We sell servo drives under our own brand and need a small AC servo motor with a holding brake to go with them, made for us under contract.
Our customers fit it to robot axes and packaging machines, where a vertical axis must not drop when power goes.

1. Output: 0.54 kW, 8,000 rpm top speed, 0.93 N m continuous at stall and 2.69 N m peak, from our 480 V drive (680 V DC bus).
2. Mounting: 55 mm square flange, four M5 screws on a 63 mm circle, pilot 40 j6 x 2.5 mm. Smooth shaft 9 j6 x 20 mm with an M3 thread in its end. A 12 x 30 x 7 mm shaft seal must be able to go in as an option.
3. Shaft load: 200 N radial at the middle of the extension, for 15,000 hours of bearing life at top speed.
4. Brake: holds 1.5 N m without power, also hot and at the end of its wear. Released by 24 V.
5. Feedback: absolute over many turns, 18 bits a turn, no homing after a power cut.
6. One M23 quick-lock connector for everything, turned by hand through at least 270 degrees.
7. Room: no wider than the flange with the connector pointing along the motor, 110 mm tall, 225 mm behind the mounting face with the connector turned any way. At most 2 kg.
8. Surroundings: 0 to 40 °C, IP50 without the shaft seal.
9. Repair: our workshop must reach the feedback device without disturbing bearings or brake.
10. 10,000 a year, at a factory cost of 190 euros or less. Tooling may be paid back over three years.

The maker is a general electric-motor firm with machining, grinding, winding, resin work, painting and assembly. Its suppliers cover forging, casting, sheet metal, plastics, rubber, powder metal, profiles, springs, circuit boards, plating and heat treatment.

**Design reasoning**

**What the numbers ask for**

The flange is 55 mm square and the body may be no wider, so torque has to come from length. The shaft must survive 200 N acting 10 mm ahead of the mounting face. The brake must hold 1.5 N m when it is hot and worn. The repair rule means that the encoder sits at the rear end, under a cover that clamps neither the bearing nor the brake.

**How long the motor must be**

In a 55 mm body I can fit a stator of 50 mm outside and 26 mm bore. Torque over gap volume gives the shear: 2.69 / (2π × 0.013² × 0.050) = 51 kPa at peak and 17.5 kPa at stall. That is reasonable for a potted magnet motor. A 25 mm stack would need 101 kPa at peak, so the stack is 50 mm: 143 laminations of 0.35 mm.

Nine teeth face eight poles, with one coil on each tooth. The ends stay short, and each coil can be needle-wound in place. Eight poles at 8,000 rpm mean 533 Hz, which calls for thin electrical steel. I expect about 1.8 A at stall, so 0.52 N m per ampere. The line voltage at top speed is then 0.52 / √3 × 838 = 252 V, well below the drive's 480 V.

Heat is the open question. Three coils of 1.1 ohm in series per phase lose 3 × 1.8² × 3.3 = 32 W cold, and the wire carries 12.7 A/mm². Epoxy therefore fills the slots and carries the heat to the housing.

**A housing with no draft**

A die-cast housing with its flange in one piece saves a joint. But 1° of draft over 122 mm is 2.1 mm a side, and between a 50 mm stator and a 55 mm body there are only 2.5 mm. So the housing is a length of 6061-T6 extrusion, sawn and bored through. Flange, rear plate and encoder cover are short, and are die-cast in A380. Milling these three from bar would spend the cost aim on chips; at 10,000 a year the dies pay.

The section is a cross. Its corner reliefs of 4.7 mm radius let the M5 screws in from behind.

The stator is shrunk in with 0.049 to 0.085 mm of interference. Aluminium outgrows steel, and at 100 °C the fit loses 11.5e-6 × 50 × 80 = 0.046 mm. Little is left at the loose end, so a 2.5 mm radial dowel keys the stack. At peak torque it sees 2,690 / 25 = 108 N, or 22 MPa in shear.

**Shaft and bearings**

The optional seal sets 12 mm for the land and the front journal. The bearing centres are 120.6 mm apart and the load acts 22 mm ahead of the front one, which carries 200 × 142.6 / 120.6 = 237 N. A thin 61901, rated about 2.9 kN, would last under 4,000 hours at 8,000 rpm. A 6001, at about 5.1 kN, gives (5,100 / 237)³ million turns, or about 20,000 hours.

The 6001 is held both ways by shoulders and circlips. The 6000 behind slides in its seat against a 40 N wave spring, because housing and shaft differ in growth by about 0.1 mm over that length.

The shaft is 42CrMo4, ground between centres. Its weakest bending section is the 8.6 mm relief at the output shoulder: 32 × 2,000 / (π × 8.6³) = 32 MPa. Tripled for the notch, that is 96 MPa; 42CrMo4 bears over 300 in rotating bending.

Two sintered octagonal cores carry sixteen flat-bottomed magnets. The rows are turned 2.5° apart against cogging. Glass tape holds them at speed and leaves a 0.4 mm running gap.

**Where the brake goes**

Behind the rear bearing the brake would be easy to reach, but the encoder would then ride on more than 40 mm of overhung shaft. Between the stator and the rear bearing, that overhang is 9.4 mm. The brake goes there.

Six springs clamp a disc with two linings between an armature and a fixed plate. Each spring has a rate of 5.82 N/mm and is pressed 4.55 mm, giving 26.5 N, so 159 N in all. Torque is 2 faces × 0.4 × 159 × 0.01575 m = 2.0 N m. At the wear limit the gap has grown from 0.15 to 0.25 mm and the springs give about 155 N. With a hot friction of 0.35 that still holds 1.7 N m.

The gap is the difference between three ground sleeves of 7.55 mm, a 3.8 mm armature and a 3.6 mm lined disc, so no one adjusts it. The body is sintered soft iron with the coil's pocket pressed in. Armature and fixed plate are blanked and ground. The disc floats on a splined hub that is keyed to the shaft.

**Encoder, leads and connector**

An 18-bit multi-turn encoder is bought; developing one for this volume makes no sense. It is drawn onto a 1:10 taper by one screw, and a spring arm takes its torque.

The M23 receptacle is bought too, with a swivel of 325°. A flat along the top of the brake and a window in the rear plate take the leads past the brake, in three sleevings that keep phases, brake and thermistor apart. Phase, brake and earth leads then lie in service loops round the encoder and rise into the connector, where they are crimped straight to the contacts. A plug between would ease repair, but there is no room for one rated for the bus beside the encoder.

On the stator, a two-layer ring board joins the eighteen coil ends into three phases and a star.

**Assembly and repair**

1. Weld, grind, insulate and wind the stack; solder the ring; shrink the stator in and pot it.
2. Build the rotor, fit the hub, slide on the released brake, press on the rear bearing and add the rear plate.
3. Screw the flange on. Guide the rotor in from behind in a fixture, since the magnets pull it toward the bore, while the leads are drawn taut.
4. Screw the rear plate on, then fit the front bearing and its circlips.
5. Fit the encoder, then the cover, then the connector.

Four M2.5 screws hold the rear plate, with their heads sunk under the cover's foot. Four separate M3 screws hold the cover. With the cover off, bearing and brake stay clamped.

**Check against the brief**

- Output, speed and torque: to be tested. Shear and voltage suit; the temperature at 0.93 N m is the risk, and has to be worked out with hot copper before release.
- Mounting and seal seat: met, with a 63 mm circle, pilot 40 j6 x 2.5, shaft 9 j6 x 20 and seat 30 x 7 mm.
- Shaft load and life: met by calculation, about 20,000 hours. Grease life at 8,000 rpm is to be tested.
- Brake torque: met at nominal spring force and friction, 1.7 N m hot and worn. If friction falls to 0.3 at full wear, it holds just under 1.5 N m. That would miss, so the suppliers' lowest hot friction and spring force must first be shown to give 1.5 N m. If they don't, the brake needs stronger springs, and enough pull to release them.
- Brake release: to be tested. I estimate 170 N of pull, hot and at low voltage, across the worn gap, against 155 N of springs. This is the brake's thinnest margin; if it fails, the coil needs more ampere-turns.
- Feedback: met by the bought encoder.
- Connector: met, 325°.
- Room: met. Width 55 mm, height 98 mm, about 202 mm behind the face with the connector turned rearward.
- Mass: estimated at 1.75 kg; to be weighed.
- 0 to 40 °C and IP50: to be tested. O-rings close the body joints, but only a shielded bearing guards the shaft.
- Encoder access: met for bearings and brake. The data pair has no service loop, so whether the cover comes clear far enough to unplug it is to be tried on the first build. If it doesn't, the pair needs a loop too.
- Volume: the main shapes come from dies, moulds and punches, but winding and potting times for 10,000 a year are still to be worked out.
- Cost: not costed; parts, labour and tooling have to be summed against 190 euros. Extrusion, die casting and powder metal serve it.

Two trade-offs remain. The housing is only 1.2 mm thick under its side grooves, which limits the shrink fit. The hoop stress there at 0.085 mm of interference isn't known yet, and must be calculated before the section is released. And a damaged connector means new crimps.

design.py (build123d, millimetres) builds the pieces and their assembly, and ends with product, the parts list, where each made piece names the folder of its shop programs. Its other words: bodies: what moves as one, the first standing still; joins: how the copies of a body hold; joints: a tree, each at 0 in the pose drawn; after: joints that move first; holds_by: the pair that keeps a setting, or hand, or load; flexible: thin and springy; stops: copies that meet at the end of a range; springs: their two ends; cables: drawn only; order: each copy with the way it comes from, and how far; show: about six seconds of the product at work; stands: false if it is held, hung or bolted down; mounted: what a wall, door or bench holds; set: formed after fitting; in_place: wound, tied or threaded where it sits; yearly: how many are made in a year; spec: the ratings, loads, sizes and flows of such a product; drives: what moves each axis; tolerances: datums, sizes and fits that matter, by piece. Part 1 of 3:

FILE: design.py
"""AC servo motor with holding brake: 55 mm flange, 0.54 kW, 8000 rpm, one swivelling M23 connector.

The motor's pieces are drawn about z, which points from the mounting face to the rear, with y up.
A size that ends in _AT is a depth behind the mounting face, or a distance from the axis in the lamination's outline. The connector is drawn about its swivel axis, mouth toward +x.
"""

import math

from build123d import *


# ---- Body
SIDE = 55
FLANGE_T = 9
HOUSING_L = 122
PLATE_T = 9
COVER_L = 42.5
PLATE_AT = FLANGE_T + HOUSING_L
COVER_AT = PLATE_AT + PLATE_T
ARM_W = 35.5  # the four arms of the cross
RELIEF_R = 4.7  # corner reliefs, for the mounting screws
GROOVE_W, GROOVE_DEEP, GROOVE_Y = 8, 2, 8.4
EDGE_R = 0.5
DRAFT, CORE_DRAFT = 1, 3  # castings, outside and inside
LEAD_IN = 0.5
SLIP = 0.02  # play of a spigot, js6 in H7
PRESS = 0.03  # interference of a press fit

# ---- Mounting face: IEC 60072, 63 mm circle, pilot 40 j6, shaft 9 j6 x 20
FLANGE_R, FLANGE_FACE_D = 3, 74  # outside that circle the corners are chamfered
MOUNT_PCD, MOUNT_HOLE = 63, 5.8
PILOT_D, PILOT_H = 40, 2.5
SHAFT_D, SHAFT_OUT = 9, 20
SEAL_SEAT_D, SEAL_SEAT_AT = 30, 4.5  # for the optional 12 x 30 shaft seal, whose lip runs on the shaft's ground land

# ---- Screws
M3, M3_CORE, M3_CLEAR = 3, 2.5, 3.4
M25, M25_CORE, M25_CLEAR = 2.5, 2.05, 2.9
FRONT_SCREW_L, LONG_SCREW_L, BRAKE_SCREW_L, BASE_SCREW_L, LID_SCREW_L, SHORT_SCREW_L = 12, 20, 16, 8, 10, 6
FRONT_SCREWS = [(-14.6, 23.6), (14.6, 23.6), (-23.6, -14.6), (23.6, -14.6)]
REAR_SCREWS = [(-24.5, 14.7), (24.5, 14.7), (-14.7, -24.5), (14.7, -24.5)]
PLATE_SCREWS = [(-14.2, 23.6), (14.2, 23.6), (-23.6, -14.2), (23.6, -14.2)]  # under the cover's foot; they also earth the housing
PLATE_SCREW_L, PLATE_COUNTERBORE_D, PLATE_COUNTERBORE_DEEP = 12, 4.8, 2.8
COUNTERBORE_D, COUNTERBORE_DEEP = 5.8, 3.5
BLIND_CORE_D, BLIND_CORE_DEEP = 3.6, 6.5  # keep the flange's walls even on the side of each corner that has no screw
HOUSING_TAP, HOUSING_DRILL = 8, 10  # thread and full hole in each end
DOWEL_D, DOWEL_FIT = 2.5, 0.01  # ISO 2338 m6, tight in its reamed hole

# ---- Spigots and their O-rings
FRONT_BORE, REAR_BORE, COVER_BORE = 50.2, 49, 47
SPIGOT_L, PLATE_SPIGOT_L = 4.5, 5
CORD, RING_GROOVE_W, RING_GROOVE_DEEP, RING_GROOVE_OFF = 1, 1.4, 0.8, 1.4

# ---- Bearings and their seats
FRONT_BEARING, REAR_BEARING = (12, 28, 8), (10, 26, 8)  # 6001 and 6000, both 2Z C3 with grease for 150 C: bore, outside, width
FRONT_BEARING_AT, REAR_BEARING_AT = 8, 128.6
JOURNAL_FIT, FLOAT_FIT = 0.005, 0.014  # k5; G6 round the rear bearing, which slides
BORE_CLIP_T, BORE_CLIP_GROOVE = 1.2, 29.4  # DIN 472 28 x 1.2
SHAFT_CLIP_T, SHAFT_CLIP_GROOVE = 1, 11.5  # DIN 471 12 x 1
CLIP_PLAY = 0.1  # so that a circlip still snaps in behind the widest bearing
WAVE_OD, WAVE_ID, WAVE_T, WAVE_H = 25.6, 21.4, 0.3, 1.4
FLANGE_WEB, FLANGE_HUB_D, FLANGE_HUB_L, FLANGE_LIP_D, FLANGE_POCKET_D, RIB_T = 3.5, 33.5, 18, 24, 45, 2
PLATE_WEB, PLATE_HUB_D, PLATE_LIP_D, PLATE_POCKET_D, PLATE_RECESS_D, BOSS_D = 3, 30.5, 21, 43.4, 43, 6.4
WINDOW_R, WINDOW_W, WINDOW_ARC = 19.2, 4, 40  # the leads' way through the rear plate

# ---- Encoder cover
FOOT_T = 6
COVER_D, COVER_END_R, COVER_WALL = 51.2, 2.4, 2.7
PAD_H, PAD_R = 28, 3.3  # the pad's face above the shaft; its edges
BAND_W, BAND_Y, BAND_PROUD = 36.1, 23, 0.3  # the top of the pad stands out as a band, at its sides and behind
PAD_STOCK = 1.1  # cast above the face at the foot
LEAD_HOLE, COVER_BORE_L = 18, 8
PAD_TAP, PAD_DRILL = 4.5, 5.5  # blind, since they lie outside the connector's seal
SWIVEL_AT = 160.3

# ---- Stator
SLOTS, LAMINATIONS, LAMINATION_T = 9, 143, 0.35
STACK_AT, STACK_L = 27, LAMINATIONS * LAMINATION_T
STACK_END = STACK_AT + STACK_L
STATOR_D, STATOR_BORE, SHRINK = 50, 26, 0.075
NOTCH_W, NOTCH_AT, STATOR_DOWEL_L, STATOR_DOWEL_AT = 2.6, 23.3, 4, 52  # the dowel that keys the stack, behind the first tooth and under the rating label
TOOTH_W, SHOE_AT, TIP_AT, SLOT_MOUTH, FORMER_MOUTH = 4.6, 14.2, 13.8, 2.2, 3.6
YOKE_AT, YOKE_FLAT, SLOT_R = 21.5, 5.6, 0.5
STACK_HOLE, STACK_HOLE_R, STACK_HOLE_TURNS, WELD_GROOVE_R = 1.6, 22.4, (120, 240), 0.6
STATOR_TURN = -90  # the first tooth is at the bottom, and a slot at the top
PITCH = 360 / SLOTS
# Each phase has three neighbouring teeth, in degrees from the first, and is the one before it turned by 120 degrees.
# The current enters every coil at its first terminal. Seen from the bore, a phase's outer coils run clockwise and its middle one counter-clockwise.
PHASES = {name: [(first + k * PITCH) % 360 for k in range(3)] for name, first in (("U", 80), ("V", 200), ("W", 320))}
OUTER_TEETH, MIDDLE_TEETH = sorted(t for teeth in PHASES.values() for t in teeth[::2]), sorted(teeth[1] for teeth in PHASES.values())
LINER_T = 0.2  # paper of the slot liners and the end band
FORMER_D, FORMER_T, FORMER_H, FORMER_BORE = 48.4, 2.5, 8, 26.4
LIP_T, LIP_W, WALL_D, WALL_W, SHELF_H, PIER_T, PIER_W = 1.2, 4.4, 48.3, 10.4, 5.8, 1.9, 4.4
PIN_D, PIN_L, PEG_HEAD_D, PEG_HEAD_H = 1.5, 2.5, 2.6, 0.6
COIL_IN, COIL_OUT, WIRE_D = 14.7, 21.1, 0.425
COIL_GAP = 0.9  # from the middle of the slot: the lane of the winder's needle
TERMINAL_R, TERMINAL_TURN, TERMINAL_D, TERMINAL_L, TERMINAL_IN, WRAP_H = 23, 10, 0.6, 7.5, 3, 1.5
BOARD_D, BOARD_BORE, BOARD_T, BOARD_HOLE = 48.4, 27, 1.6, 0.8
BOARD_AT = STACK_END + FORMER_H
LEAD_PAD_R, LEAD_PAD_HOLE = 18, 1.2
LEAD_PADS = {"U": 177, "V": 193, "W": 209}  # degrees from the first tooth
SENSOR_TURN, SENSOR_R, SENSOR_D, SENSOR_L, SENSOR_HOLE = 140, 19, 2.4, 8, 2.6  # in its insulating sleeve
END_BAND_L, POTTING_OVER = 11, 2
POTTING_END = BOARD_AT + BOARD_T + POTTING_OVER

# ---- Rotor
POLES, ROW_L, SKEW = 8, 25, 2.5
CORE_BORE, CORE_AF, CORE_R = 14, 20.4, 0.5
MAGNET_D, MAGNET_W, WRAP_T = 24.8, 7.8, 0.2
BALANCE_T = 3
COLLAR_D, SEAL_LAND_D, NECK_D = 16, 11.95, 9
END_TAP, END_DRILL, CENTRE_D = 9, 11, 4
TAPER_D, TAPER_L, TAPER, TAPER_SPARE = 8, 8, 1 / 10, 1.5  # gauge diameter at the encoder's face; the cone runs on ahead of it
RELIEF_W, RELIEF_DEEP, EASED = 1, 0.2, 0.1  # at ground shoulders; how much thinner the shaft is between its seats

# ---- Brake
BRAKE_D, BRAKE_L, BRAKE_BORE, BRAKE_FLAT, BRAKE_PLATE_FLAT = 46, 24, 13, 18, 17.8
BRAKE_PILOT_D, BRAKE_PILOT_L, BRAKE_PILOT_PLAY = 44, 2.3, 0.15
BRAKE_SEAT_AT = 128
BRAKE_AT = BRAKE_SEAT_AT - BRAKE_L
BRAKE_PCD, SLEEVE_PCD, SPRING_PCD, BRAKE_BOLTS = 38, 40.5, 39.5, (30, 150, 270)
BRAKE_SPRINGS = [bolt + side for bolt in BRAKE_BOLTS for side in (-17, 17)]
BRAKE_TAP, BRAKE_DRILL = 7, 8.5
BRAKE_DOWEL_R, BRAKE_DOWEL_TURN, BRAKE_DOWEL_L, BRAKE_DOWEL_IN, BRAKE_DOWEL_HOLE = 19, 225, 8, 5, 2.7  # turns the flat to the window
POCKET_ID, POCKET_OD, POCKET_DEEP = 24, 33, 20
LEAD_SLOT_W, BRAKE_LEAD_Z = 7, 16  # the coil's leads slide down this slot in the outer pole
SPRING_D, SPRING_WIRE, SPRING_COILS, SPRING_FREE, SPRING_HOLE, SPRING_DEEP = 4.3, 0.7, 9, 15.7, 4.5, 11
AIR_GAP, ARMATURE_T, FIXED_T = 0.15, 3.8, 2.8
DISC_D, DISC_RIM_T, LINING_BORE, FACING_T, BOND_T = 34, 1.8, 29, 0.8, 0.1
LINING_T = FACING_T + BOND_T  # with its film of adhesive
DISC_STEP_D, DISC_STEP_H, DISC_BOSS_D, DISC_BOSS_L, DISC_BOSS_R = 28.6, 0.4, 26.8, 4, 0.8  # the steps centre the linings
DISC_T = DISC_RIM_T + 2 * LINING_T
ARMATURE_AT = BRAKE_AT - AIR_GAP - ARMATURE_T
DISC_AT = ARMATURE_AT - DISC_T
FIXED_AT = DISC_AT - FIXED_T
SLEEVE_D, SLEEVE_BORE, SLEEVE_PLAY = 4.5, 2.7, 0.15
SLEEVE_L = AIR_GAP + ARMATURE_T + DISC_T
ARMATURE_BORE, FIXED_BORE = 13.5, 28
SPLINE_TEETH, SPLINE_MODULE, SPLINE_ANGLE, SPLINE_PLAY, SPLINE_LEAD_IN = 22, 1, 30, 0.1, 1  # involute, flat root; half a degree of backlash
HUB_SPLINE, DISC_SPLINE = (20.5, 23), (21.2, 23.5)  # minor and major diameters
HUB_BORE, HUB_L, HUB_SLIP, HUB_GAP = 12, 12, 0.03, 0.6  # bonded on; the key carries the torque, and a circlip keeps it off the armature
HUB_AT = ARMATURE_AT - HUB_GAP - SHAFT_CLIP_T - HUB_L
KEY_W, KEY_L, KEY_IN_SHAFT, KEY_IN_HUB = 4, 10, 2.5, 1.8  # DIN 6885 A 4 x 4 x 10

# ---- Encoder
ENCODER_D, ENCODER_L, ENCODER_AT, ENCODER_SHAFT_D, ENCODER_SHAFT_L = 36, 26, 146, 12, 22
ARM_AT, ARM_T, ARM_PCD, EAR_W, ARM_TAP, ARM_DRILL = COVER_AT + SPIGOT_L, 0.3, 41, 4.6, 7, 9
SOCKET_X, SOCKET_Y, PLUG_W, PLUG_H, PLUG_IN, PLUG_OUT = 3, 12.5, 7, 3, 4, 2.5
TIE_AT, TIE_W, TIE_T = 147.5, 2.5, 1  # straps the ends of the sleevings to the encoder
EARTH_TURN, EARTH_R, WASHER = 315, 17.5, (7, 3.2, 0.5)  # DIN 137 M3: outside, bore, height
LUG_T, LUG_REACH, LUG_BARREL_D, LUG_H, LUG_TURN = 0.6, 5.2, 2.8, 6, 70

# ---- Leads
PHASE_LEAD_D, BRAKE_LEAD_D, DATA_LEAD_D, SENSOR_LEAD_D = 1.4, 1, 0.9, 0.8
SLEEVING_H, SLEEVING_T, SLEEVING_AT, SLEEVING_END = 2.4, 0.3, 96, TIE_AT + TIE_W  # ducts along the brake's flat and through the window
DUCTS = {"phases": (-3.2, 5.4, SLEEVING_AT), "brake": (1.6, 3, BRAKE_AT + POCKET_DEEP), "sensor": (4.8, 2.8, SLEEVING_AT)}  # x, width, from
LANE_Y = BRAKE_FLAT + SLEEVING_H / 2
LANES = {name: DUCTS[duct][0] + (k - (len(names) - 1) / 2) * (d + 0.05) for duct, d, names in (
    ("phases", PHASE_LEAD_D, ("W", "V", "U")), ("brake", BRAKE_LEAD_D, ("brake-", "brake+")), ("sensor", SENSOR_LEAD_D, ("sensor-", "sensor+"))) for k, name in enumerate(names)}

# ---- Connector: M23 x 1 quick-lock receptacle, angled, on a square flange
BASE_W, BASE_T, BASE_R, BASE_HOLES = 28.4, 4.6, 2.4, 23.6
CONE_H, NECK_H, BASE_NECK_D = 10.8, 13.7, 26.2
SWIVEL_D, SWIVEL_BORE = 21.5, 17
SWIVEL_RANGE, STOP_ARC = (-100, 225), 17.5  # 325 degrees in all
ELBOW_D, ELBOW_END, ELBOW_BACK, SPINE_W, SPINE_H = 26.6, 9.4, 15.6, 13, 16.3
SKIRT_D, SKIRT_TOP_D, SKIRT_TOP = 27.6, 25.8, 25.8
MOUTH_H, HEAD_D, HEAD_FRONT, MOUTH_X = 27.2, 27, 22.2, 41.5
SEAM_X, SEAM_TOP = 13.4, 34.2  # the lid's seam rises at 45 degrees from the neck, then runs level
CREST_W, CREST_FRONT, CREST_BACK, LID_SCREW_X = 11.4, 40.7, 42.4, -11.6
BARREL_D, THREAD_D, BARREL_BORE, INSERT_BORE = 21.8, 23, 19.2, 17.2
INSERT_BACK, INSERT_X, INSERT_FACE, CHAMBERS_D = 9, 17, 30, 16.8  # each crimp lies deep in a chamber of its own
CONTACT_X, CONTACT_SHOULDER, CONTACT_TIP, EARTH_TIP = 14, 24, 40.5, 41.5  # earth makes first and breaks last
POWER_CONTACT, SIGNAL_CONTACT = (2, 3), (1, 1.8)  # pin, crimp barrel
WELL_D, WELL_DEEP, BARRIER_Y, BARRIER_T = 3.8, 4, -2.5, 0.8  # wells round the power pins, and a wall between them and the signal pins
PHASE_PINS, EARTH_PIN = {"U": (5.6, -0.2), "V": (2.7, 4.9), "W": (-2.7, 4.9)}, (-5.6, -0.2)
SIGNAL_PINS = {"data+": (-4.1, -4.6), "brake+": (-1.5, -6.4), "brake-": (1.5, -6.4), "data-": (4.1, -4.6), "spare": (0, -4.2)}
EARTH_CLIP_X, EARTH_CLIP_L, EARTH_CLIP_W = 18, 3, 1.6  # from the earth contact to the shell

# ---- Labels, left blank
LABEL_T, LABEL_R = 0.1, 3
WARNING_LABEL, WARNING_AT = (36, 20), 96.5
RATING_LABEL, RATING_AT = (70, 30), 70  # underneath
AXIS_H = SIDE / 2 + LABEL_T

BOTTOM = (Align.CENTER, Align.CENTER, Align.MIN)


def polar(radius, degrees):
    return radius * math.cos(math.radians(degrees)), radius * math.sin(math.radians(degrees))


def lean(height, degrees):
    return height * math.tan(math.radians(degrees))


def half_section(*points):
    """The sketch of a round piece, from (radius, z) corners."""
    with BuildSketch(Plane.XZ) as sketch:
        Polygon(*points, align=None)
    return sketch.sketch


def spigot(bore, root, length):
    """(radius, z) along a spigot that enters that bore, with its O-ring groove and lead-in; a negative length points forward."""
    way, r, floor = math.copysign(1, length), (bore - SLIP) / 2, bore / 2 - RING_GROOVE_DEEP
    near, far = root + way * RING_GROOVE_OFF, root + way * (RING_GROOVE_OFF + RING_GROOVE_W)
    return [(r, root), (r, near), (floor, near), (floor, far), (r, far), (r, root + length - way * LEAD_IN), (r - LEAD_IN, root + length)]


def cross_outline(z=0):
    """The section that housing, rear plate and the cover's foot share."""
    with BuildSketch(Plane.XY.offset(z)) as outline:
        Rectangle(SIDE, ARM_W)
        Rectangle(ARM_W, SIDE)
        fillet([v for v in outline.vertices() if max(abs(v.X), abs(v.Y)) < ARM_W / 2 + 1], RELIEF_R)
        with GridLocations(SIDE, 2 * GROOVE_Y, 2, 2):
            SlotOverall(GROOVE_W, 2 * GROOVE_DEEP, rotation=90, mode=Mode.SUBTRACT)
        fillet([v for v in outline.vertices() if max(abs(v.X), abs(v.Y)) > SIDE / 2 - 0.01], EDGE_R)
    return outline.sketch


# ======== Body

def flange_bore():
    """(radius, z) through the flange from the front: seal seat, circlip groove, bearing seat, lip."""
    seal, seat, groove = SEAL_SEAT_D / 2, FRONT_BEARING[1] / 2, BORE_CLIP_GROOVE / 2
    clip, shoulder = FRONT_BEARING_AT - BORE_CLIP_T, FRONT_BEARING_AT + FRONT_BEARING[2] + CLIP_PLAY
    return [(seal + LEAD_IN, -PILOT_H), (seal, LEAD_IN - PILOT_H), (seal, SEAL_SEAT_AT), (seat + LEAD_IN, SEAL_SEAT_AT), (seat, SEAL_SEAT_AT + LEAD_IN),
            (seat, clip), (groove, clip), (groove, FRONT_BEARING_AT + CLIP_PLAY), (seat, FRONT_BEARING_AT + CLIP_PLAY),
            (seat, shoulder), (FLANGE_LIP_D / 2, shoulder), (FLANGE_LIP_D / 2, FLANGE_HUB_L)]


def square_flange():
    """The flange before its corners are chamfered."""
    rim, pocket, hub = FLANGE_T + SPIGOT_L, FLANGE_POCKET_D / 2, FLANGE_HUB_D / 2
    with BuildPart() as flange:
        with BuildSketch(Plane.XY.offset(FLANGE_T)):
            RectangleRounded(SIDE, SIDE, FLANGE_R)
        extrude(amount=-FLANGE_T, taper=DRAFT)
        revolve(half_section((0, 0), (PILOT_D / 2, 0), (PILOT_D / 2, LEAD_IN - PILOT_H), (PILOT_D / 2 - LEAD_IN, -PILOT_H), (0, -PILOT_H)), Axis.Z)
        revolve(half_section((0, FLANGE_T), *spigot(FRONT_BORE, FLANGE_T, SPIGOT_L), (hub, rim), (hub - lean(FLANGE_HUB_L - rim, CORE_DRAFT), FLANGE_HUB_L), (0, FLANGE_HUB_L)), Axis.Z)
        # Four cored pockets leave ribs between the bearing's hub and the spigot
        with BuildSketch(Plane.XY.offset(rim)) as pockets:
            Circle(pocket)
            Circle(hub + 0.5, mode=Mode.SUBTRACT)
            Rectangle(SIDE, RIB_T, mode=Mode.SUBTRACT)
            Rectangle(RIB_T, SIDE, mode=Mode.SUBTRACT)
            fillet(pockets.vertices(), 1.5)
        extrude(amount=FLANGE_WEB - rim, taper=CORE_DRAFT, mode=Mode.SUBTRACT)
        fillet(flange.edges().filter_by_position(Axis.Z, FLANGE_WEB - 0.01, FLANGE_WEB + 0.01), 0.8)
        revolve(half_section((0, -PILOT_H), *flange_bore(), (0, FLANGE_HUB_L)), Axis.Z, mode=Mode.SUBTRACT)
        with PolarLocations(MOUNT_PCD / 2, 4, 45):
            Hole(MOUNT_HOLE / 2)
        with Locations(*FRONT_SCREWS):
            Hole(M3_CLEAR / 2)
            Cylinder(COUNTERBORE_D / 2, COUNTERBORE_DEEP, align=BOTTOM, mode=Mode.SUBTRACT)
        with BuildSketch(Plane.XY.offset(FLANGE_T)), Locations(*[(x, -y) for x, y in FRONT_SCREWS]):
            Circle(BLIND_CORE_D / 2)
        extrude(amount=-BLIND_CORE_DEEP, taper=CORE_DRAFT, mode=Mode.SUBTRACT)
    return flange.part


def make_front_flange():
    face, middle = FLANGE_FACE_D / 2, FLANGE_T / 2
    with BuildPart() as flange:
        add(square_flange())
        revolve(half_section((face - 1, -1), (SIDE, -1), (SIDE, FLANGE_T + 1), (face - 1, FLANGE_T + 1), (face + middle, middle)), Axis.Z, mode=Mode.SUBTRACT)
    return flange.part


def housing_bore():
    """(radius, z) through the housing from the front: spigot bore, the stator's seat and shoulder, the brake's room."""
    front, seat, rear = FRONT_BORE / 2, STATOR_D / 2, REAR_BORE / 2
    start, end = STACK_AT - FLANGE_T, STACK_END - FLANGE_T
    return [(front + 0.3, 0), (front, 0.6), (front, start - 1), (seat, start - 0.5), (seat, end), (rear, end), (rear, HOUSING_L - 0.6), (rear + 0.3, HOUSING_L)]


def make_housing():
    with BuildPart() as housing:
        extrude(cross_outline(), amount=HOUSING_L)
        revolve(half_section((0, 0), *housing_bore(), (0, HOUSING_L)), Axis.Z, mode=Mode.SUBTRACT)
        with Locations(*FRONT_SCREWS):
            Cylinder(M3 / 2, HOUSING_TAP, align=BOTTOM, mode=Mode.SUBTRACT)
            Cylinder(M3_CORE / 2, HOUSING_DRILL, align=BOTTOM, mode=Mode.SUBTRACT)
        for screws, thread, core in ((REAR_SCREWS, M3, M3_CORE), (PLATE_SCREWS, M25, M25_CORE)):
            with Locations(*[(x, y, HOUSING_L) for x, y in screws]):
                Hole(thread / 2, HOUSING_TAP)
                Hole(core / 2, HOUSING_DRILL)
        with Locations(Plane((0, -SIDE / 2, STATOR_DOWEL_AT - FLANGE_T), z_dir=(0, -1, 0))):
            Hole((DOWEL_D - DOWEL_FIT) / 2, STATOR_DOWEL_L)
    return housing.part


def cast_cross(height):
    with BuildPart() as slab:
        extrude(cross_outline(), amount=height)
        draft(slab.faces().filter_by(Plane.XY, reverse=True), Plane.XY, DRAFT)
    return slab.part


def window_outline(width, z=0):
    with BuildSketch(Plane.XY.offset(z)) as window:
        SlotArc(Edge.make_circle(WINDOW_R, start_angle=90 - WINDOW_ARC / 2, end_angle=90 + WINDOW_ARC / 2), width)
    return window.sketch


def plate_bore():
    """(radius, z) through the rear plate from the brake's seat: bearing seat, the wave spring's shoulder, lip."""
    seat, face = (REAR_BEARING[1] + FLOAT_FIT) / 2, BRAKE_SEAT_AT - PLATE_AT
    shoulder = REAR_BEARING_AT + REAR_BEARING[2] + WAVE_H - PLATE_AT
    return [(seat + LEAD_IN, face), (seat, face + LEAD_IN), (seat, shoulder), (PLATE_LIP_D / 2, shoulder), (PLATE_LIP_D / 2, PLATE_T)]


def make_rear_plate():
    face, floor, rim = BRAKE_SEAT_AT - PLATE_AT, PLATE_T - PLATE_WEB, PLATE_T + SPIGOT_L
    pilot, recess = (BRAKE_PILOT_D + BRAKE_PILOT_PLAY) / 2, PLATE_RECESS_D / 2
    bolts, arm_screws = [polar(BRAKE_PCD / 2, a) for a in BRAKE_BOLTS], [polar(ARM_PCD / 2, a) for a in (0, 180)]
    with BuildPart() as plate:
        add(cast_cross(PLATE_T))
        # Forward: the spigot for the housing, bored as the brake's pilot
        revolve(half_section((0, 0), *spigot(REAR_BORE, 0, -PLATE_SPIGOT_L), (pilot + 0.3, -PLATE_SPIGOT_L), (pilot, 0.3 - PLATE_SPIGOT_L), (pilot, face), (0, face)), Axis.Z)
        # Rearward: the spigot for the cover, with two pads for the encoder's torque arm
        revolve(half_section((0, PLATE_T), *spigot(COVER_BORE, PLATE_T, SPIGOT_L), (0, rim)), Axis.Z)
        with BuildSketch(Plane.XY.offset(rim)) as hollow:
            Circle(recess + lean(SPIGOT_L, CORE_DRAFT))
            with Locations(*arm_screws):
                Circle(BOSS_D / 2 - 0.5, mode=Mode.SUBTRACT)
            fillet(hollow.vertices(), 1)
        extrude(amount=-SPIGOT_L, taper=CORE_DRAFT, mode=Mode.SUBTRACT)
        # Cored pockets between the bearing's hub, the screws' bosses and the rim
        with BuildSketch(Plane.XY.offset(face)) as pockets:
            Circle(PLATE_POCKET_D / 2)
            Circle(PLATE_HUB_D / 2, mode=Mode.SUBTRACT)
            with Locations(*[Rot(0, 0, a) * Pos(BRAKE_PCD / 2, 0) for a in (*BRAKE_BOLTS, BRAKE_DOWEL_TURN, EARTH_TURN)]):
                Rectangle(2 * BOSS_D, BOSS_D, mode=Mode.SUBTRACT)
            with Locations(*arm_screws):
                Circle(BOSS_D / 2 - 1, mode=Mode.SUBTRACT)
            fillet(pockets.vertices(), 1.3)
        extrude(amount=floor - face, taper=CORE_DRAFT, mode=Mode.SUBTRACT)
        fillet([e for e in plate.edges().filter_by_position(Axis.Z, floor - 0.01, floor + 0.01) if e.center().length < recess + 2], 0.6)
        # The window is cored from both sides, through the pocket's fillet, so that its outer wall is smooth where the leads lie
        for way in (1, -1):
            extrude(window_outline(WINDOW_W + 2 * lean(PLATE_WEB, CORE_DRAFT), floor + way * PLATE_WEB), amount=-way * PLATE_WEB, taper=CORE_DRAFT, mode=Mode.SUBTRACT)
        revolve(half_section((0, face), *plate_bore(), (0, PLATE_T)), Axis.Z, mode=Mode.SUBTRACT)
        with Locations(*REAR_SCREWS):
            Hole(M3_CLEAR / 2)
        with Locations(*PLATE_SCREWS, *bolts):
            Hole(M25_CLEAR / 2)
        with Locations(*[(x, y, PLATE_T) for x, y in PLATE_SCREWS]):
            Hole(PLATE_COUNTERBORE_D / 2, PLATE_COUNTERBORE_DEEP)
        with Locations(polar(BRAKE_DOWEL_R, BRAKE_DOWEL_TURN)):
            Hole(BRAKE_DOWEL_HOLE / 2)
        with Locations(*[(x, y, rim) for x, y in arm_screws]):
            Hole(M25 / 2, ARM_TAP)
            Hole(M25_CORE / 2, ARM_DRILL)
        with Locations((*polar(EARTH_R, EARTH_TURN), PLATE_T)):
            Hole(M3 / 2, ARM_TAP)
            Hole(M3_CORE / 2, ARM_DRILL)
    return plate.part


def cover_room():
    """(radius, z) inside the cover: the bore for the spigot, then the cast wall."""
    bore, wall, deep = COVER_BORE / 2, COVER_D / 2 - COVER_WALL, COVER_L - COVER_WALL
    return [(bore + 0.3, 0), (bore, 0.6), (bore, COVER_BORE_L), (wall, COVER_BORE_L + 1.5), (wall - lean(deep - COVER_BORE_L - 1.5, 1.5), deep)]


def pad_band():
    with BuildPart() as band:
        with BuildSketch():
            RectangleRounded(BAND_W, 2 * (PAD_H + PAD_STOCK), PAD_R)
        extrude(amount=COVER_L, taper=DRAFT)
        fillet(band.edges().group_by(Axis.Z)[-1], COVER_END_R)
        split(bisect_by=Plane((0, BAND_Y, 0), z_dir=(0, 1, -lean(1, DRAFT))))
    return band.part


def cover_shell():
    """The cover as it is cast, before the pad is milled and the holes are drilled."""
    with BuildPart() as shell:
        with BuildSketch() as outline:
            Circle(COVER_D / 2)
            with Locations((0, PAD_H / 2)):
                RectangleRounded(ARM_W - 0.4, PAD_H, PAD_R)
            fillet([v for v in outline.vertices() if abs(math.hypot(v.X, v.Y) - COVER_D / 2) < 0.01 and v.Y > 1], 2)
        extrude(amount=COVER_L - BAND_PROUD, taper=DRAFT)
        fillet(shell.edges().group_by(Axis.Z)[-1], COVER_END_R)
        add(pad_band())
        add(cast_cross(FOOT_T))
        revolve(half_section((0, 0), *cover_room(), (0, COVER_L - COVER_WALL)), Axis.Z, mode=Mode.SUBTRACT)
        fillet([e for e in shell.edges().filter_by(GeomType.CIRCLE) if abs(e.center().Z - COVER_L + COVER_WALL) < 0.01], 1.5)
    return shell.part


def make_encoder_cover():
    pad = Plane((0, PAD_H, SWIVEL_AT - COVER_AT), x_dir=(1, 0, 0), z_dir=(0, 1, 0))
    with BuildPart() as cover:
        add(cover_shell())
        split(bisect_by=pad, keep=Keep.BOTTOM)
        with Locations(*REAR_SCREWS):
            Hole(M3_CLEAR / 2)
        with Locations(pad):
            Hole(LEAD_HOLE / 2, PAD_H / 2)
            with GridLocations(BASE_HOLES, BASE_HOLES, 2, 2):
                Hole(M3 / 2, PAD_TAP)
                Hole(M3_CORE / 2, PAD_DRILL)
    return cover.part


def make_label(length, width):
    with BuildPart() as label:
        with BuildSketch():
            RectangleRounded(length, width, LABEL_R)
        extrude(amount=LABEL_T)
    return label.part


def make_warning_label():
    return make_label(*WARNING_LABEL)


def make_rating_label():
    return make_label(*RATING_LABEL)


# ======== Connector (bought)

MOUTH = Plane((0, 0, MOUTH_H), x_dir=(0, 1, 0), z_dir=(1, 0, 0))  # its z runs along the barrel
SEAL_R, SEAL_CORD, SWIVEL_SEAL_H = 10.75, 1.5, 8


def make_connector_base():
    stop = 180 + SWIVEL_RANGE[0] - STOP_ARC
    with BuildPart() as base:
        with BuildSketch():
            RectangleRounded(BASE_W, BASE_W, BASE_R)
        extrude(amount=CONE_H)
        revolve(half_section((0, 0), (BASE_W, 0), (BASE_W, BASE_T), (17.8, BASE_T), (BASE_W / 2 + 0.7, CONE_H), (0, CONE_H)), Axis.Z, mode=Mode.INTERSECT)
        with Locations((0, 0, BASE_T)), PolarLocations(BASE_HOLES / math.sqrt(2), 4, 45):
            Cylinder(3.3, CONE_H, align=BOTTOM, mode=Mode.SUBTRACT)  # room for the screws' heads
            with Locations((3.3, 0)):
                Box(6.6, 6.6, CONE_H, align=BOTTOM, mode=Mode.SUBTRACT)
        with Locations((0, 0, CONE_H)):
            Cylinder(BASE_NECK_D / 2, NECK_H - CONE_H, align=BOTTOM)
        with Locations(Rot(0, 0, stop - STOP_ARC / 2)):  # the lug that ends the swivel
            add(revolve(half_section((12, CONE_H - 1), (14.2, CONE_H - 1), (14.2, NECK_H - 0.4), (12, NECK_H - 0.4)), Axis.Z, STOP_ARC, mode=Mode.PRIVATE))
        bore = SWIVEL_D / 2 + 0.05
        revolve(half_section((0, 0), (SWIVEL_BORE / 2, 0), (SWIVEL_BORE / 2, 3), (bore + 0.8, 3), (bore + 0.8, 5), (bore, 5), (bore, NECK_H), (0, NECK_H)), Axis.Z, mode=Mode.SUBTRACT)
        revolve(half_section((SEAL_R - 1, 0), (SEAL_R + 1, 0), (SEAL_R + 1, 1.2), (SEAL_R - 1, 1.2)), Axis.Z, mode=Mode.SUBTRACT)
        with GridLocations(BASE_HOLES, BASE_HOLES, 2, 2):
            Hole(M3 / 2 + 0.1)
    return base.part


def head_plan(front):
    """The head from above: square in front, pointed to a round back."""
    half, corner = HEAD_D / 2 + 1, 10.1
    with BuildSketch() as plan:
        with BuildLine():
            Polyline((-9, -corner), (-4, -half), (front, -half), (front, half), (-4, half), (-9, corner))
            ThreePointArc((-9, corner), (-ELBOW_BACK, 0), (-9, -corner))
        make_face()
    return plan.sketch


def under_seam(gap):
    """All that lies on the elbow's side of the lid's seam, and the tongue that the lid's screw goes into."""
    knee = SEAM_X - (SEAM_TOP - NECK_H) + 1.2
    with BuildPart() as side:
        with BuildSketch(Plane.XZ):
            Polygon((-20, 0), (SEAM_X + NECK_H + gap, 0), (knee + gap, SEAM_TOP + gap), (-20, SEAM_TOP + gap), align=None)
        extrude(amount=HEAD_D, both=True)
        with Locations(MOUTH.offset(-20)):
            Cylinder(HEAD_D / 2 - 1.7 + gap, 20 + knee - 1 + gap, align=BOTTOM)
    return side.part


def make_connector_elbow():
    r, groove = SWIVEL_D / 2, SWIVEL_D / 2 - 1.1
    with BuildPart() as elbow:
        with Locations(MOUTH.offset(-ELBOW_END)):
            Cylinder(ELBOW_D / 2, ELBOW_END + SEAM_X, align=BOTTOM)
        with BuildSketch(Plane.XY.offset(SPINE_H)):  # the spine up its back, which takes the lid's screw
            RectangleRounded(2 * ELBOW_BACK + 2, SPINE_W, 2)
        extrude(amount=CREST_BACK - SPINE_H)
        extrude(head_plan(SEAM_X), amount=2 * CREST_BACK, mode=Mode.INTERSECT)
        revolve(half_section((0, 3.1), (r + 0.7, 3.1), (r + 0.7, 4.95), (r, 4.95), (r, SWIVEL_SEAL_H - 1), (groove, SWIVEL_SEAL_H - 1), (groove, SWIVEL_SEAL_H + 1), (r, SWIVEL_SEAL_H + 1),
                             (r, NECK_H + 0.05), (SKIRT_D / 2, NECK_H + 0.05), (SKIRT_D / 2, NECK_H + 0.8), (SKIRT_TOP_D / 2, SKIRT_TOP), (0, SKIRT_TOP)), Axis.Z)
        with Locations(Rot(0, 0, 180 - STOP_ARC / 2)):  # the tail that meets the lug
            add(revolve(half_section((13.3, CONE_H + 0.6), (ELBOW_BACK - 0.3, CONE_H + 0.6), (ELBOW_BACK - 0.3, NECK_H + 3), (13.3, NECK_H + 3)), Axis.Z, STOP_ARC, mode=Mode.PRIVATE))
        add(under_seam(0), mode=Mode.INTERSECT)
        Cylinder(SWIVEL_BORE / 2, MOUTH_H + 6.5, align=BOTTOM, mode=Mode.SUBTRACT)
        with Locations(MOUTH.offset(-4)):
            Cylinder(BARREL_BORE / 2 - 1, HEAD_FRONT, align=BOTTOM, mode=Mode.SUBTRACT)
        with Locations((LID_SCREW_X, 0, CREST_BACK)):
            Hole(M3 / 2, LID_SCREW_L + 2)
    return elbow.part


def make_connector_lid():
    r = HEAD_D / 2
    crest = lambda x: CREST_FRONT + (CREST_BACK - CREST_FRONT) * (HEAD_FRONT - x) / (HEAD_FRONT + ELBOW_BACK)
    with BuildPart() as lid:
        with Locations(MOUTH.offset(-ELBOW_BACK)):
            Cylinder(r, ELBOW_BACK + HEAD_FRONT, align=BOTTOM)
        # The crest rises toward the screw
        for x in (-ELBOW_BACK, HEAD_FRONT):
            with BuildSketch(Plane.YZ.offset(x)):
                Polygon((-9, MOUTH_H + 9.6), (9, MOUTH_H + 9.6), (CREST_W / 2, crest(x) - 0.3), (0, crest(x)), (-CREST_W / 2, crest(x) - 0.3), align=None)
        loft()
        extrude(head_plan(HEAD_FRONT), amount=2 * CREST_BACK, mode=Mode.INTERSECT)
        # Grip flutes along both sides, and a flat for the spanner
        for degrees, start in ((14, -1.5), (31, -5.5), (42, -5.5), (-14, 11.5)):
            for turn in (degrees, 180 - degrees):
                with Locations(MOUTH.location * Rot(0, 0, turn) * Pos(r, 0, start)):
                    Box(0.7, 0.5, HEAD_FRONT - 1.2 - start, align=BOTTOM, mode=Mode.SUBTRACT)
        for side in (-1, 1):
            with BuildSketch(Plane.XZ.offset(side * (r - 0.45))), Locations((10.8, MOUTH_H)):
                RectangleRounded(6.8, 10, 1)
            extrude(amount=side, mode=Mode.SUBTRACT)
            with BuildSketch(Plane.XZ.offset(side * (CREST_W / 2 + 0.9))):
                with BuildLine():
                    FilletPolyline((HEAD_FRONT - 1.2, CREST_FRONT - 1.7), (-2, CREST_FRONT - 1.4), (-5.5, CREST_FRONT - 0.2), radius=6)
                trace(line_width=0.4)
            extrude(amount=3 * side, mode=Mode.SUBTRACT)
        # The crest's tongue with its ring, and the arrow that the plug is lined up with
        with BuildSketch(Plane((0, 0, crest(0) - 0.55), x_dir=(1, 0, 0), z_dir=(crest(0) - crest(1), 0, 1))):
            with BuildLine():
                tongue = CenterArc((0, 0), CREST_W / 2 - 0.2, 90, 180)
                for end in (tongue @ 0, tongue @ 1):
                    Line(end, (HEAD_FRONT - 1.2, end.Y))
                CenterArc((0.4, 0), 2.4, 0, 360)
                Polyline((17.5, -1.8), (21, 0), (17.5, 1.8))
                Line((3, -CREST_W / 2), (3, CREST_W / 2))
            trace(line_width=0.35)
        extrude(amount=1, mode=Mode.SUBTRACT)
        add(under_seam(0.15), mode=Mode.SUBTRACT)
        with Locations(MOUTH.offset(-6)):
            Cylinder(BARREL_BORE / 2, HEAD_FRONT + 6, align=BOTTOM, mode=Mode.SUBTRACT)
        with Locations((LID_SCREW_X, 0, CREST_BACK - 0.6)):
            CounterSinkHole(M3_CLEAR / 2, 3)
            Cylinder(3.2, 2, align=BOTTOM, mode=Mode.SUBTRACT)
    return lid.part


def make_connector_barrel():
    """About its own axis, from the lid's front face: collar, locking ribs, interrupted M23 x 1 thread, nose."""
    core, crest, length = BARREL_D / 2, THREAD_D / 2, MOUTH_X - HEAD_FRONT
    ribs = [p for z, w in ((2.6, 1.1), (5.2, 1.4)) for p in ((core - 0.3, z - 0.3), (crest, z), (crest, z + w), (core - 0.3, z + w + 0.3))]
    turns = [p for z in range(7, 14) for p in ((core - 0.1, z + 0.1), (crest, z + 0.45), (crest, z + 0.6), (core - 0.1, z + 0.95))]
    with BuildPart() as barrel:
        revolve(half_section((core - 1, 2.4), *ribs, *turns, (core - 1, 14)), Axis.Z)
        with Locations((0, 0, 6.9)), PolarLocations(crest, 4, 45):
            Box(3, 3.6, length, align=BOTTOM, mode=Mode.SUBTRACT)  # the quick lock's ways
        with Locations((0, 0, 6.9)), PolarLocations(crest, 2):
            Box(3, 7, length, align=BOTTOM, mode=Mode.SUBTRACT)
        with PolarLocations(crest, 2):
            Box(9, THREAD_D, 4.5, align=BOTTOM, mode=Mode.SUBTRACT)  # the first rib runs over the top and the bottom only
        for turn in (-25, 155):  # a pad on each side of the collar
            with Locations(Rot(0, 0, turn)):
                add(revolve(half_section((core - 1, 0), (crest, 0), (crest, 3.4), (core - 0.3, 3.8), (core - 1, 3.8)), Axis.Z, 50, mode=Mode.PRIVATE))
        revolve(half_section((BARREL_BORE / 2, 0), (HEAD_D / 2, 0), (HEAD_D / 2, 0.3), (HEAD_D / 2 - 0.2, 0.5), (core + 0.3, 0.5), (core, 0.9), (core, length - 0.5), (core - 0.5, length), (BARREL_BORE / 2, length)), Axis.Z)
        with Locations((0, 0, 6.5)), PolarLocations(core + 0.1, 2):
            Box(0.7, 1.2, 8, align=BOTTOM)  # guide ribs
    return barrel.part


def make_connector_insert():
    length, face, shoulder = MOUTH_X - 0.2 - INSERT_X, INSERT_FACE - INSERT_X, CONTACT_SHOULDER - INSERT_X
    power = [*PHASE_PINS.values(), EARTH_PIN]
    with BuildPart() as insert:
        Cylinder(BARREL_BORE / 2, length, align=BOTTOM)
        with Locations((0, 0, INSERT_BACK - INSERT_X)):
            Cylinder(CHAMBERS_D / 2, INSERT_X - INSERT_BACK, align=BOTTOM)
        with BuildSketch(Plane.XY.offset(face)):
            Circle(INSERT_BORE / 2)
            with PolarLocations(INSERT_BORE / 2, 3, 90):
                Rectangle(1.6, 1.4, mode=Mode.SUBTRACT)  # coding keys
        extrude(amount=length, mode=Mode.SUBTRACT)
        with Locations((0, BARRIER_Y, face)):
            Box(INSERT_BORE, BARRIER_T, CONTACT_TIP - INSERT_FACE, align=BOTTOM)
        for pins, (pin, barrel) in ((power, POWER_CONTACT), (SIGNAL_PINS.values(), SIGNAL_CONTACT)):
            with Locations(*[(x, y, shoulder) for x, y in pins]):
                Hole(pin / 2)
                Cylinder(barrel / 2, CONTACT_SHOULDER, align=(Align.CENTER, Align.CENTER, Align.MAX), mode=Mode.SUBTRACT)
        with Locations(*[(x, y, face - WELL_DEEP) for x, y in power]):
            Cylinder(WELL_D / 2, WELL_DEEP, align=BOTTOM, mode=Mode.SUBTRACT)
        with Locations((*EARTH_PIN, EARTH_CLIP_X - INSERT_X)):
            Box(BARREL_BORE, EARTH_CLIP_W, EARTH_CLIP_L, align=(Align.MAX, Align.CENTER, Align.MIN), mode=Mode.SUBTRACT)
    return insert.part


def make_earth_clip():
    with BuildPart() as clip:
        with BuildSketch():
            with Locations(EARTH_PIN):
                Rectangle(BARREL_BORE, EARTH_CLIP_W, align=(Align.MAX, Align.CENTER))
                Circle(POWER_CONTACT[1] / 2, mode=Mode.SUBTRACT)
            Circle(BARREL_BORE / 2, mode=Mode.INTERSECT)
        extrude(amount=EARTH_CLIP_L)
    return clip.part


def make_contact(pin, barrel, reach=CONTACT_TIP):
    seat, tip = CONTACT_SHOULDER - CONTACT_X, reach - CONTACT_X
    with BuildPart() as contact:
        revolve(half_section((0, 0), (barrel / 2, 0), (barrel / 2, seat), (pin / 2, seat), (pin / 2, tip), (0, tip)), Axis.Z)
        fillet(contact.edges().filter_by(GeomType.CIRCLE).sort_by(Axis.Z)[-1], 0.45 * pin)
    return contact.part


# ======== Standard parts

def make_cap_screw(d, length):
    """ISO 4762"""
    head, key = {M3: (5.5, 2.5), M25: (4.5, 2)}[d]
    with BuildPart() as screw:
        revolve(half_section((0, -length), (0.38 * d, -length), (d / 2, 0.12 * d - length), (d / 2, 0), (head / 2, 0), (head / 2, 0.9 * d), (0.45 * head, d), (0, d)), Axis.Z)
        with BuildSketch(Plane.XY.offset(d)):
            RegularPolygon(key / 2, 6, major_radius=False)
        extrude(amount=-0.55 * d, mode=Mode.SUBTRACT)
    return screw.part


def torx_recess(z):
    with BuildSketch(Plane.XY.offset(z)) as star:
        Circle(1.35)
        with PolarLocations(1.5, 6):
            Circle(0.5, mode=Mode.SUBTRACT)
    return star.sketch


def make_base_screw():
    """ISO 14580 M3, T10"""
    with BuildPart() as screw:
        revolve(half_section((0, -BASE_SCREW_L), (1.15, -BASE_SCREW_L), (M3 / 2, 0.35 - BASE_SCREW_L), (M3 / 2, 0), (2.75, 0), (2.75, 2.4), (0, 2.4)), Axis.Z)
        fillet(screw.edges().filter_by(GeomType.CIRCLE).sort_by(Axis.Z)[-1], 0.6)
        extrude(torx_recess(2.4), amount=-1.3, mode=Mode.SUBTRACT)
    return screw.part


def make_lid_screw():
    """ISO 14581 M3, T10"""
    with BuildPart() as screw:
        revolve(half_section((0, -LID_SCREW_L), (1.15, -LID_SCREW_L), (M3 / 2, 0.35 - LID_SCREW_L), (M3 / 2, -lean(1.5, 49)), (3, 0), (2.8, 0.2), (0, 0.2)), Axis.Z)
        extrude(torx_recess(0.2), amount=-1.3, mode=Mode.SUBTRACT)
    return screw.part


def make_dowel(length):
    """ISO 2338"""
    with BuildPart() as dowel:
        Cylinder(DOWEL_D / 2, length, align=BOTTOM)
        chamfer(dowel.edges().filter_by(GeomType.CIRCLE), 0.1 * DOWEL_D)
    return dowel.part


def make_o_ring(bore, cord):
    with BuildPart() as ring:
        Torus((bore + cord) / 2, cord / 2)
    return ring.part


def make_bearing_inner(bore, outside, width):
    with BuildPart() as ring:
        revolve(half_section((bore / 2, 0), (bore / 2 + 2.55, 0), (bore / 2 + 2.55, width), (bore / 2, width)), Axis.Z)
    return ring.part


def make_bearing_outer(bore, outside, width):
    with BuildPart() as ring:
        revolve(half_section((bore / 2 + 2.8, 0), (outside / 2, 0), (outside / 2, width), (bore / 2 + 2.8, width)), Axis.Z)
        chamfer(ring.edges().filter_by(GeomType.CIRCLE).group_by(SortBy.RADIUS)[-1], 0.3)
    return ring.part

def make_bore_circlip():
    outer, lug, back, hole, gap = BORE_CLIP_GROOVE / 2, 4.8, 2.9, 2, 5.4
    reach, across = outer - lug + hole, gap / 2 + hole
    turn = math.asin(across / reach)
    with BuildPart() as ring:
        with BuildSketch() as flat:
            Circle(outer + back)
            with Locations((0, -0.2 * back)):
                Circle(outer - 0.8 * back, mode=Mode.SUBTRACT)
            with Locations(Rot(0, 0, math.degrees(turn)) * Pos(-gap / 4, -outer)):
                Rectangle(2 * hole + gap / 2, 2 * lug)
            mirror(about=Plane.YZ)
            Circle(outer, mode=Mode.INTERSECT)
            Rectangle(gap, 2 * outer, align=(Align.CENTER, Align.MAX), mode=Mode.SUBTRACT)
            fillet(flat.vertices(), 0.2 * back)
            with Locations(*[(side * across, -reach * math.cos(turn)) for side in (-1, 1)]):
                Circle(hole / 2, mode=Mode.SUBTRACT)
        extrude(amount=BORE_CLIP_T)
    return ring.part


def make_shaft_circlip():
    inner, lug, back, hole, wide, gap = SHAFT_CLIP_GROOVE / 2, 3.3, 1.8, 1.7, 3.4, 3.3
    across = gap / 2 + wide / 2
    with BuildPart() as ring:
        with BuildSketch() as flat:
            with Locations((0, 0.2 * back)):
                Circle(inner + 0.8 * back)
            with Locations((-across, -0.6 * inner), (across, -0.6 * inner)):
                Rectangle(wide, inner + lug, align=(Align.CENTER, Align.MAX))
            Circle(inner + lug, mode=Mode.INTERSECT)
            Circle(inner, mode=Mode.SUBTRACT)
            Rectangle(gap, inner + 2 * lug, align=(Align.CENTER, Align.MAX), mode=Mode.SUBTRACT)
            fillet(flat.vertices(), 0.15 * back)
            down = math.sqrt((inner + lug - hole) ** 2 - across ** 2)
            with Locations((-across, -down), (across, -down)):
                Circle(hole / 2, mode=Mode.SUBTRACT)
        extrude(amount=SHAFT_CLIP_T)
    return ring.part


def make_wave_spring():
    swing = (WAVE_H - WAVE_T) / 2
    rims = [Edge.make_spline([(*polar(d / 2, a), swing + swing * math.cos(math.radians(3 * a))) for a in range(0, 360, 10)], periodic=True) for d in (WAVE_ID, WAVE_OD)]
    with BuildPart() as washer:
        extrude(Face.make_surface_from_curves(*rims), amount=WAVE_T, dir=(0, 0, 1))
    return washer.part


def make_key():
    with BuildPart() as key:
        with BuildSketch():
            SlotOverall(KEY_L, KEY_W)
        extrude(amount=KEY_W)
        chamfer(key.edges().group_by(Axis.Z)[0] + key.edges().group_by(Axis.Z)[-1], 0.2)
    return key.part


def make_earth_lug():
    with BuildPart() as lug:
        with BuildSketch():
            Circle(2.75)
            SlotCenterPoint((LUG_REACH / 2, 0), (LUG_REACH, 0), LUG_BARREL_D)
            Circle(1.6, mode=Mode.SUBTRACT)
        extrude(amount=LUG_T)
        with Locations((LUG_REACH, 0, 0)):
            Cylinder(LUG_BARREL_D / 2, LUG_H, align=BOTTOM)
        with Locations((LUG_REACH, 0, LUG_H)):
            Hole(0.8, LUG_H - 2)
    return lug.part


def make_earth_washer():
    return make_tube(*WASHER)


def make_sleeving(duct):
    _, width, start = DUCTS[duct]
    with BuildPart() as sleeving:
        with BuildSketch():
            SlotOverall(width, SLEEVING_H)
            SlotOverall(width - 2 * SLEEVING_T, SLEEVING_H - 2 * SLEEVING_T, mode=Mode.SUBTRACT)
        extrude(amount=SLEEVING_END - start)
    return sleeving.part


def make_cable_tie():
    with BuildPart() as tie:
        with BuildSketch() as inside:
            Circle(ENCODER_D / 2)
            with Locations(*[(x + math.copysign(width - SLEEVING_H, x) / 2, LANE_Y) for x, width, _ in (DUCTS["phases"], DUCTS["sensor"])]):
                Circle(SLEEVING_H / 2)
            make_hull()
        extrude(offset(inside.sketch, amount=TIE_T, mode=Mode.PRIVATE), amount=TIE_W)
        extrude(inside.sketch, amount=TIE_W, mode=Mode.SUBTRACT)
        with Locations((0, -ENCODER_D / 2 - 2 * TIE_T, TIE_W / 2)):
            Box(4.5 * TIE_T, 3 * TIE_T, TIE_W + TIE_T)
    return tie.part


# ======== Stator

TERMINALS = [PITCH * k + side * TERMINAL_TURN for k in range(SLOTS) for side in (-1, 1)]


def slot_corners():
    """A slot about +x, from one tooth's tip round to the next: shoe, flank, yoke."""
    half = [(TIP_AT, -SLOT_MOUTH / 2)]
    for u, v in ((SHOE_AT, TOOTH_W / 2), (YOKE_AT, TOOTH_W / 2), (YOKE_AT, YOKE_FLAT)):
        half.append(polar(math.hypot(u, v), math.degrees(math.atan2(v, u)) - PITCH / 2))
    return half + [(x, -y) for x, y in reversed(half)]


def slotted_ring(outside, bore, mouth):
    """The yoke with its nine teeth, the first on +x."""
    with BuildSketch() as slot:
        Polygon(*slot_corners(), align=None)
        fillet([v for v in slot.vertices() if v.X > TIP_AT + 0.01], SLOT_R)
        with Locations((TIP_AT - 0.5, 0)):
            Rectangle(3, mouth)
    with BuildSketch() as ring:
        Circle(outside / 2)
        Circle(bore / 2, mode=Mode.SUBTRACT)
        with PolarLocations(0, SLOTS, PITCH / 2):
            add(slot.sketch, mode=Mode.SUBTRACT)
    return ring.sketch


def stack_holes(z=0):
    return Locations(*[(*polar(STACK_HOLE_R, a), z) for a in STACK_HOLE_TURNS])


def make_stator_lamination(stock=0):
    """The rim is ground on the welded stack, since the housing's wall under its grooves bears only a light shrink fit."""
    with BuildPart() as lamination:
        with BuildSketch():
            add(slotted_ring(STATOR_D + SHRINK + 2 * stock, STATOR_BORE, SLOT_MOUTH))
            with stack_holes():
                Circle(STACK_HOLE / 2, mode=Mode.SUBTRACT)  # stacking pins, then the formers' pins
            with Locations((STATOR_D / 2, 0)):
                RectangleRounded(STATOR_D - 2 * NOTCH_AT, NOTCH_W, 0.2, mode=Mode.SUBTRACT)
            with PolarLocations(STATOR_D / 2, 3, PITCH):
                Circle(WELD_GROOVE_R, mode=Mode.SUBTRACT)  # the laser seams lie in these
        extrude(amount=LAMINATION_T)
    return lamination.part


def former_wall():
    """Outside the coil: two shelves, and between them a pier for the connection ring."""
    with BuildPart() as wall:
        with BuildSketch(Plane.XY.offset(FORMER_T)) as foot:
            Circle(WALL_D / 2)
            with Locations((YOKE_AT, 0)):
                Rectangle(WALL_D, WALL_W, align=(Align.MIN, Align.CENTER), mode=Mode.INTERSECT)
            fillet([v for v in foot.vertices() if abs(v.Y) > 1], 0.5)
        extrude(amount=SHELF_H - FORMER_T)
        draft(wall.faces().filter_by(Plane.XY, reverse=True), Plane.XY.offset(FORMER_T), DRAFT)
        with BuildSketch(Plane.XY.offset(SHELF_H)), Locations((YOKE_AT + 0.1 + PIER_T / 2, 0)):
            RectangleRounded(PIER_T, PIER_W, 0.5)
        extrude(amount=FORMER_H - SHELF_H, taper=DRAFT)
    return wall.part


def make_front_former():
    """On each tooth a lip inside the coil and a wall outside it."""
    with BuildPart() as former:
        extrude(slotted_ring(FORMER_D, FORMER_BORE, FORMER_MOUTH), amount=FORMER_T)
        with BuildSketch(Plane.XY.offset(FORMER_T)):
            with PolarLocations(FORMER_BORE / 2 + 0.1 + LIP_T / 2, SLOTS):
                Rectangle(LIP_T, LIP_W)
        extrude(amount=FORMER_H - FORMER_T, taper=DRAFT)
        with PolarLocations(0, SLOTS):
            add(former_wall())
        with stack_holes(-PIN_L):
            Cone(PIN_D / 2 - 0.1, PIN_D / 2, PIN_L, align=BOTTOM)
    return former.part


def terminal_former():
    """The front former, moulded round a terminal pin in each shelf."""
    with BuildPart() as former:
        add(make_front_former())
        with Locations(*[(*polar(TERMINAL_R, a), SHELF_H) for a in TERMINALS]):
            Hole(TERMINAL_D / 2, TERMINAL_IN)
    return former.part


def make_rear_former():
    """Its two pegs are staked over the connection ring."""
    with BuildPart() as former:
        add(terminal_former())
        with stack_holes(FORMER_H):
            Cylinder(PIN_D / 2, BOARD_T, align=BOTTOM)
        with stack_holes(FORMER_H + BOARD_T):
            Cylinder(PEG_HEAD_D / 2, PEG_HEAD_H, align=BOTTOM)
    return former.part


def make_rod(d, length):
    with BuildPart() as rod:
        Cylinder(d / 2, length, align=BOTTOM)
    return rod.part


def make_terminal_pin():
    return make_rod(TERMINAL_D, TERMINAL_L)


def liner_corners():
    """The slot's corners, with the liner's two ends a little short of the tips."""
    corners = [Vector(p) for p in slot_corners()]
    return [corners[0] + (corners[1] - corners[0]).normalized() * 0.1, *corners[1:-1], corners[-1] + (corners[-2] - corners[-1]).normalized() * 0.1]


def make_slot_liner():
    with BuildPart() as liner:
        with BuildSketch():
            with BuildLine():
                FilletPolyline(*liner_corners(), radius=SLOT_R)
                offset(amount=LINER_T, side=Side.LEFT)
            make_face()
        extrude(amount=STACK_L + 2 * FORMER_T)
    return liner.part


def coil_turns():
    """70 turns on the tooth at +x, from the stack's front face."""
    inner_w, inner_l = TOOTH_W + 2 * LINER_T, STACK_L + 2 * FORMER_T
    build = lambda u: lean(u, PITCH / 2) - COIL_GAP - inner_w / 2
    layers = [(COIL_IN, build(COIL_IN)), (COIL_OUT - 0.4, build(COIL_OUT - 0.4)), (COIL_OUT, YOKE_FLAT - inner_w / 2)]
    with BuildPart() as coil:
        for u, thick in layers:
            with BuildSketch(Plane.YZ.offset(u)), Locations((0, STACK_L / 2)):
                RectangleRounded(inner_w + 2 * thick, inner_l + 2 * thick, thick)
        loft(ruled=True)
        with Locations((0, 0, STACK_L / 2)):
            Box(STATOR_D, inner_w, inner_l, mode=Mode.SUBTRACT)
    return coil.part


def make_coil():
    """The turns, with each end wrapped round its terminal pin."""
    with BuildPart() as coil:
        add(coil_turns())
        with Locations(*[(*polar(TERMINAL_R, a), STACK_L + SHELF_H) for a in TERMINALS[:2]]):
            with Locations(Pos(0, 0, WRAP_H - WIRE_D) * Rot(0, -125, 0)):
                Cylinder(WIRE_D / 2, 2 * WRAP_H, align=BOTTOM)
            Cylinder(TERMINAL_D / 2 + WIRE_D, WRAP_H, align=BOTTOM)
            Cylinder(TERMINAL_D / 2, WRAP_H, align=BOTTOM, mode=Mode.SUBTRACT)
    return coil.part


def make_connection_ring():
    with BuildPart() as board:
        with BuildSketch():
            Circle(BOARD_D / 2)
            Circle(BOARD_BORE / 2, mode=Mode.SUBTRACT)
            with stack_holes():
                Circle(STACK_HOLE / 2, mode=Mode.SUBTRACT)
            with Locations(*[polar(TERMINAL_R, a) for a in TERMINALS]):
                Circle(BOARD_HOLE / 2, mode=Mode.SUBTRACT)
            with Locations(*[polar(LEAD_PAD_R, a) for a in LEAD_PADS.values()]):
                Circle(LEAD_PAD_HOLE / 2, mode=Mode.SUBTRACT)
            with Locations(polar(SENSOR_R, SENSOR_TURN)):
                Circle(SENSOR_HOLE / 2, mode=Mode.SUBTRACT)
        extrude(amount=BOARD_T)
    return board.part


def make_end_band():
    """Paper between the terminals and the housing."""
    return make_tube(FORMER_D + 2 * LINER_T, FORMER_D, END_BAND_L)


def make_thermistor():
    with BuildPart() as probe:
        Cylinder(SENSOR_D / 2, SENSOR_L, align=BOTTOM)
        fillet(probe.edges().filter_by(GeomType.CIRCLE).sort_by(Axis.Z)[0], 1)
    return probe.part


def lead_ends(name):
    """A phase lead runs straight from its pad toward the mouth of its sleeving."""
    return Vector(*polar(LEAD_PAD_R, LEAD_PADS[name] + STATOR_TURN), BOARD_AT + BOARD_T), Vector(LANES[name], LANE_Y, SLEEVING_AT - 2)


def make_potting():
    """Epoxy, cast round a mandrel in the bore: it fills the slots and their mouths, and covers the coil ends and the connection ring."""
    top, bore, rim, inside = POTTING_END - STACK_AT, STATOR_BORE / 2, FORMER_D / 2, FORMER_D / 2 - 0.5
    coil, liner, pin, lead = coil_turns(), make_slot_liner(), make_terminal_pin(), make_rod(PHASE_LEAD_D + 0.1, 3 * POTTING_OVER)
    wrap = Pos(-1.2, 0, -1.5) * Box(4, 1.7, WRAP_H + 1.6, align=BOTTOM)  # the resin soaks in round each coil end too
    cast_in = [Solid.extrude(slotted_ring(STATOR_D, STATOR_BORE - 1, SLOT_MOUTH).face(), (0, 0, STACK_L)),
               Rot(180, 0, 0) * make_front_former(), Pos(0, 0, STACK_L) * make_rear_former(), Pos(0, 0, STACK_L + FORMER_H) * make_tube(BOARD_D, BOARD_BORE, BOARD_T),
               *[Rot(0, 0, k * PITCH) * coil for k in range(SLOTS)], *[Rot(0, 0, (k + 0.5) * PITCH) * Pos(0, 0, -FORMER_T) * liner for k in range(SLOTS)],
               *[Rot(0, 0, k * PITCH) * Pos(*polar(TERMINAL_R, a), STACK_L + SHELF_H) * wrap for k in range(SLOTS) for a in TERMINALS[:2]],
               *[Pos(*polar(TERMINAL_R, a), STACK_L + SHELF_H - TERMINAL_IN) * pin for a in TERMINALS], Pos(*polar(SENSOR_R, SENSOR_TURN), top - SENSOR_L) * make_thermistor(),
               *[Rot(0, 0, -STATOR_TURN) * Pos(0, 0, -STACK_AT) * Plane(pad, z_dir=mouth - pad).location * Pos(0, 0, -0.6) * lead for pad, mouth in map(lead_ends, PHASES)]]
    with BuildPart() as potting:
        revolve(half_section((bore, -FORMER_H), (FRONT_BORE / 2, -FORMER_H), (FRONT_BORE / 2, -FORMER_T), (inside, -FORMER_T), (inside, STACK_L + FORMER_T),
                             (rim, STACK_L + FORMER_T), (rim, STACK_L + END_BAND_L), (REAR_BORE / 2, STACK_L + END_BAND_L), (REAR_BORE / 2, top), (bore, top)), Axis.Z)
        add(cast_in, mode=Mode.SUBTRACT)
    return potting.part


# ======== Rotor

ROTOR_AT, ROTOR_END = STACK_AT - BALANCE_T, STACK_AT + 2 * ROW_L + BALANCE_T
SHAFT_END = ENCODER_AT + TAPER_L
TAPER_AT = ENCODER_AT - TAPER_SPARE
KEY_AT, SHAFT_CLIP_AT, HUB_CLIP_END = HUB_AT + (HUB_L + RELIEF_W) / 2, FRONT_BEARING_AT - SHAFT_CLIP_T - CLIP_PLAY, HUB_AT + HUB_L + SHAFT_CLIP_T + CLIP_PLAY
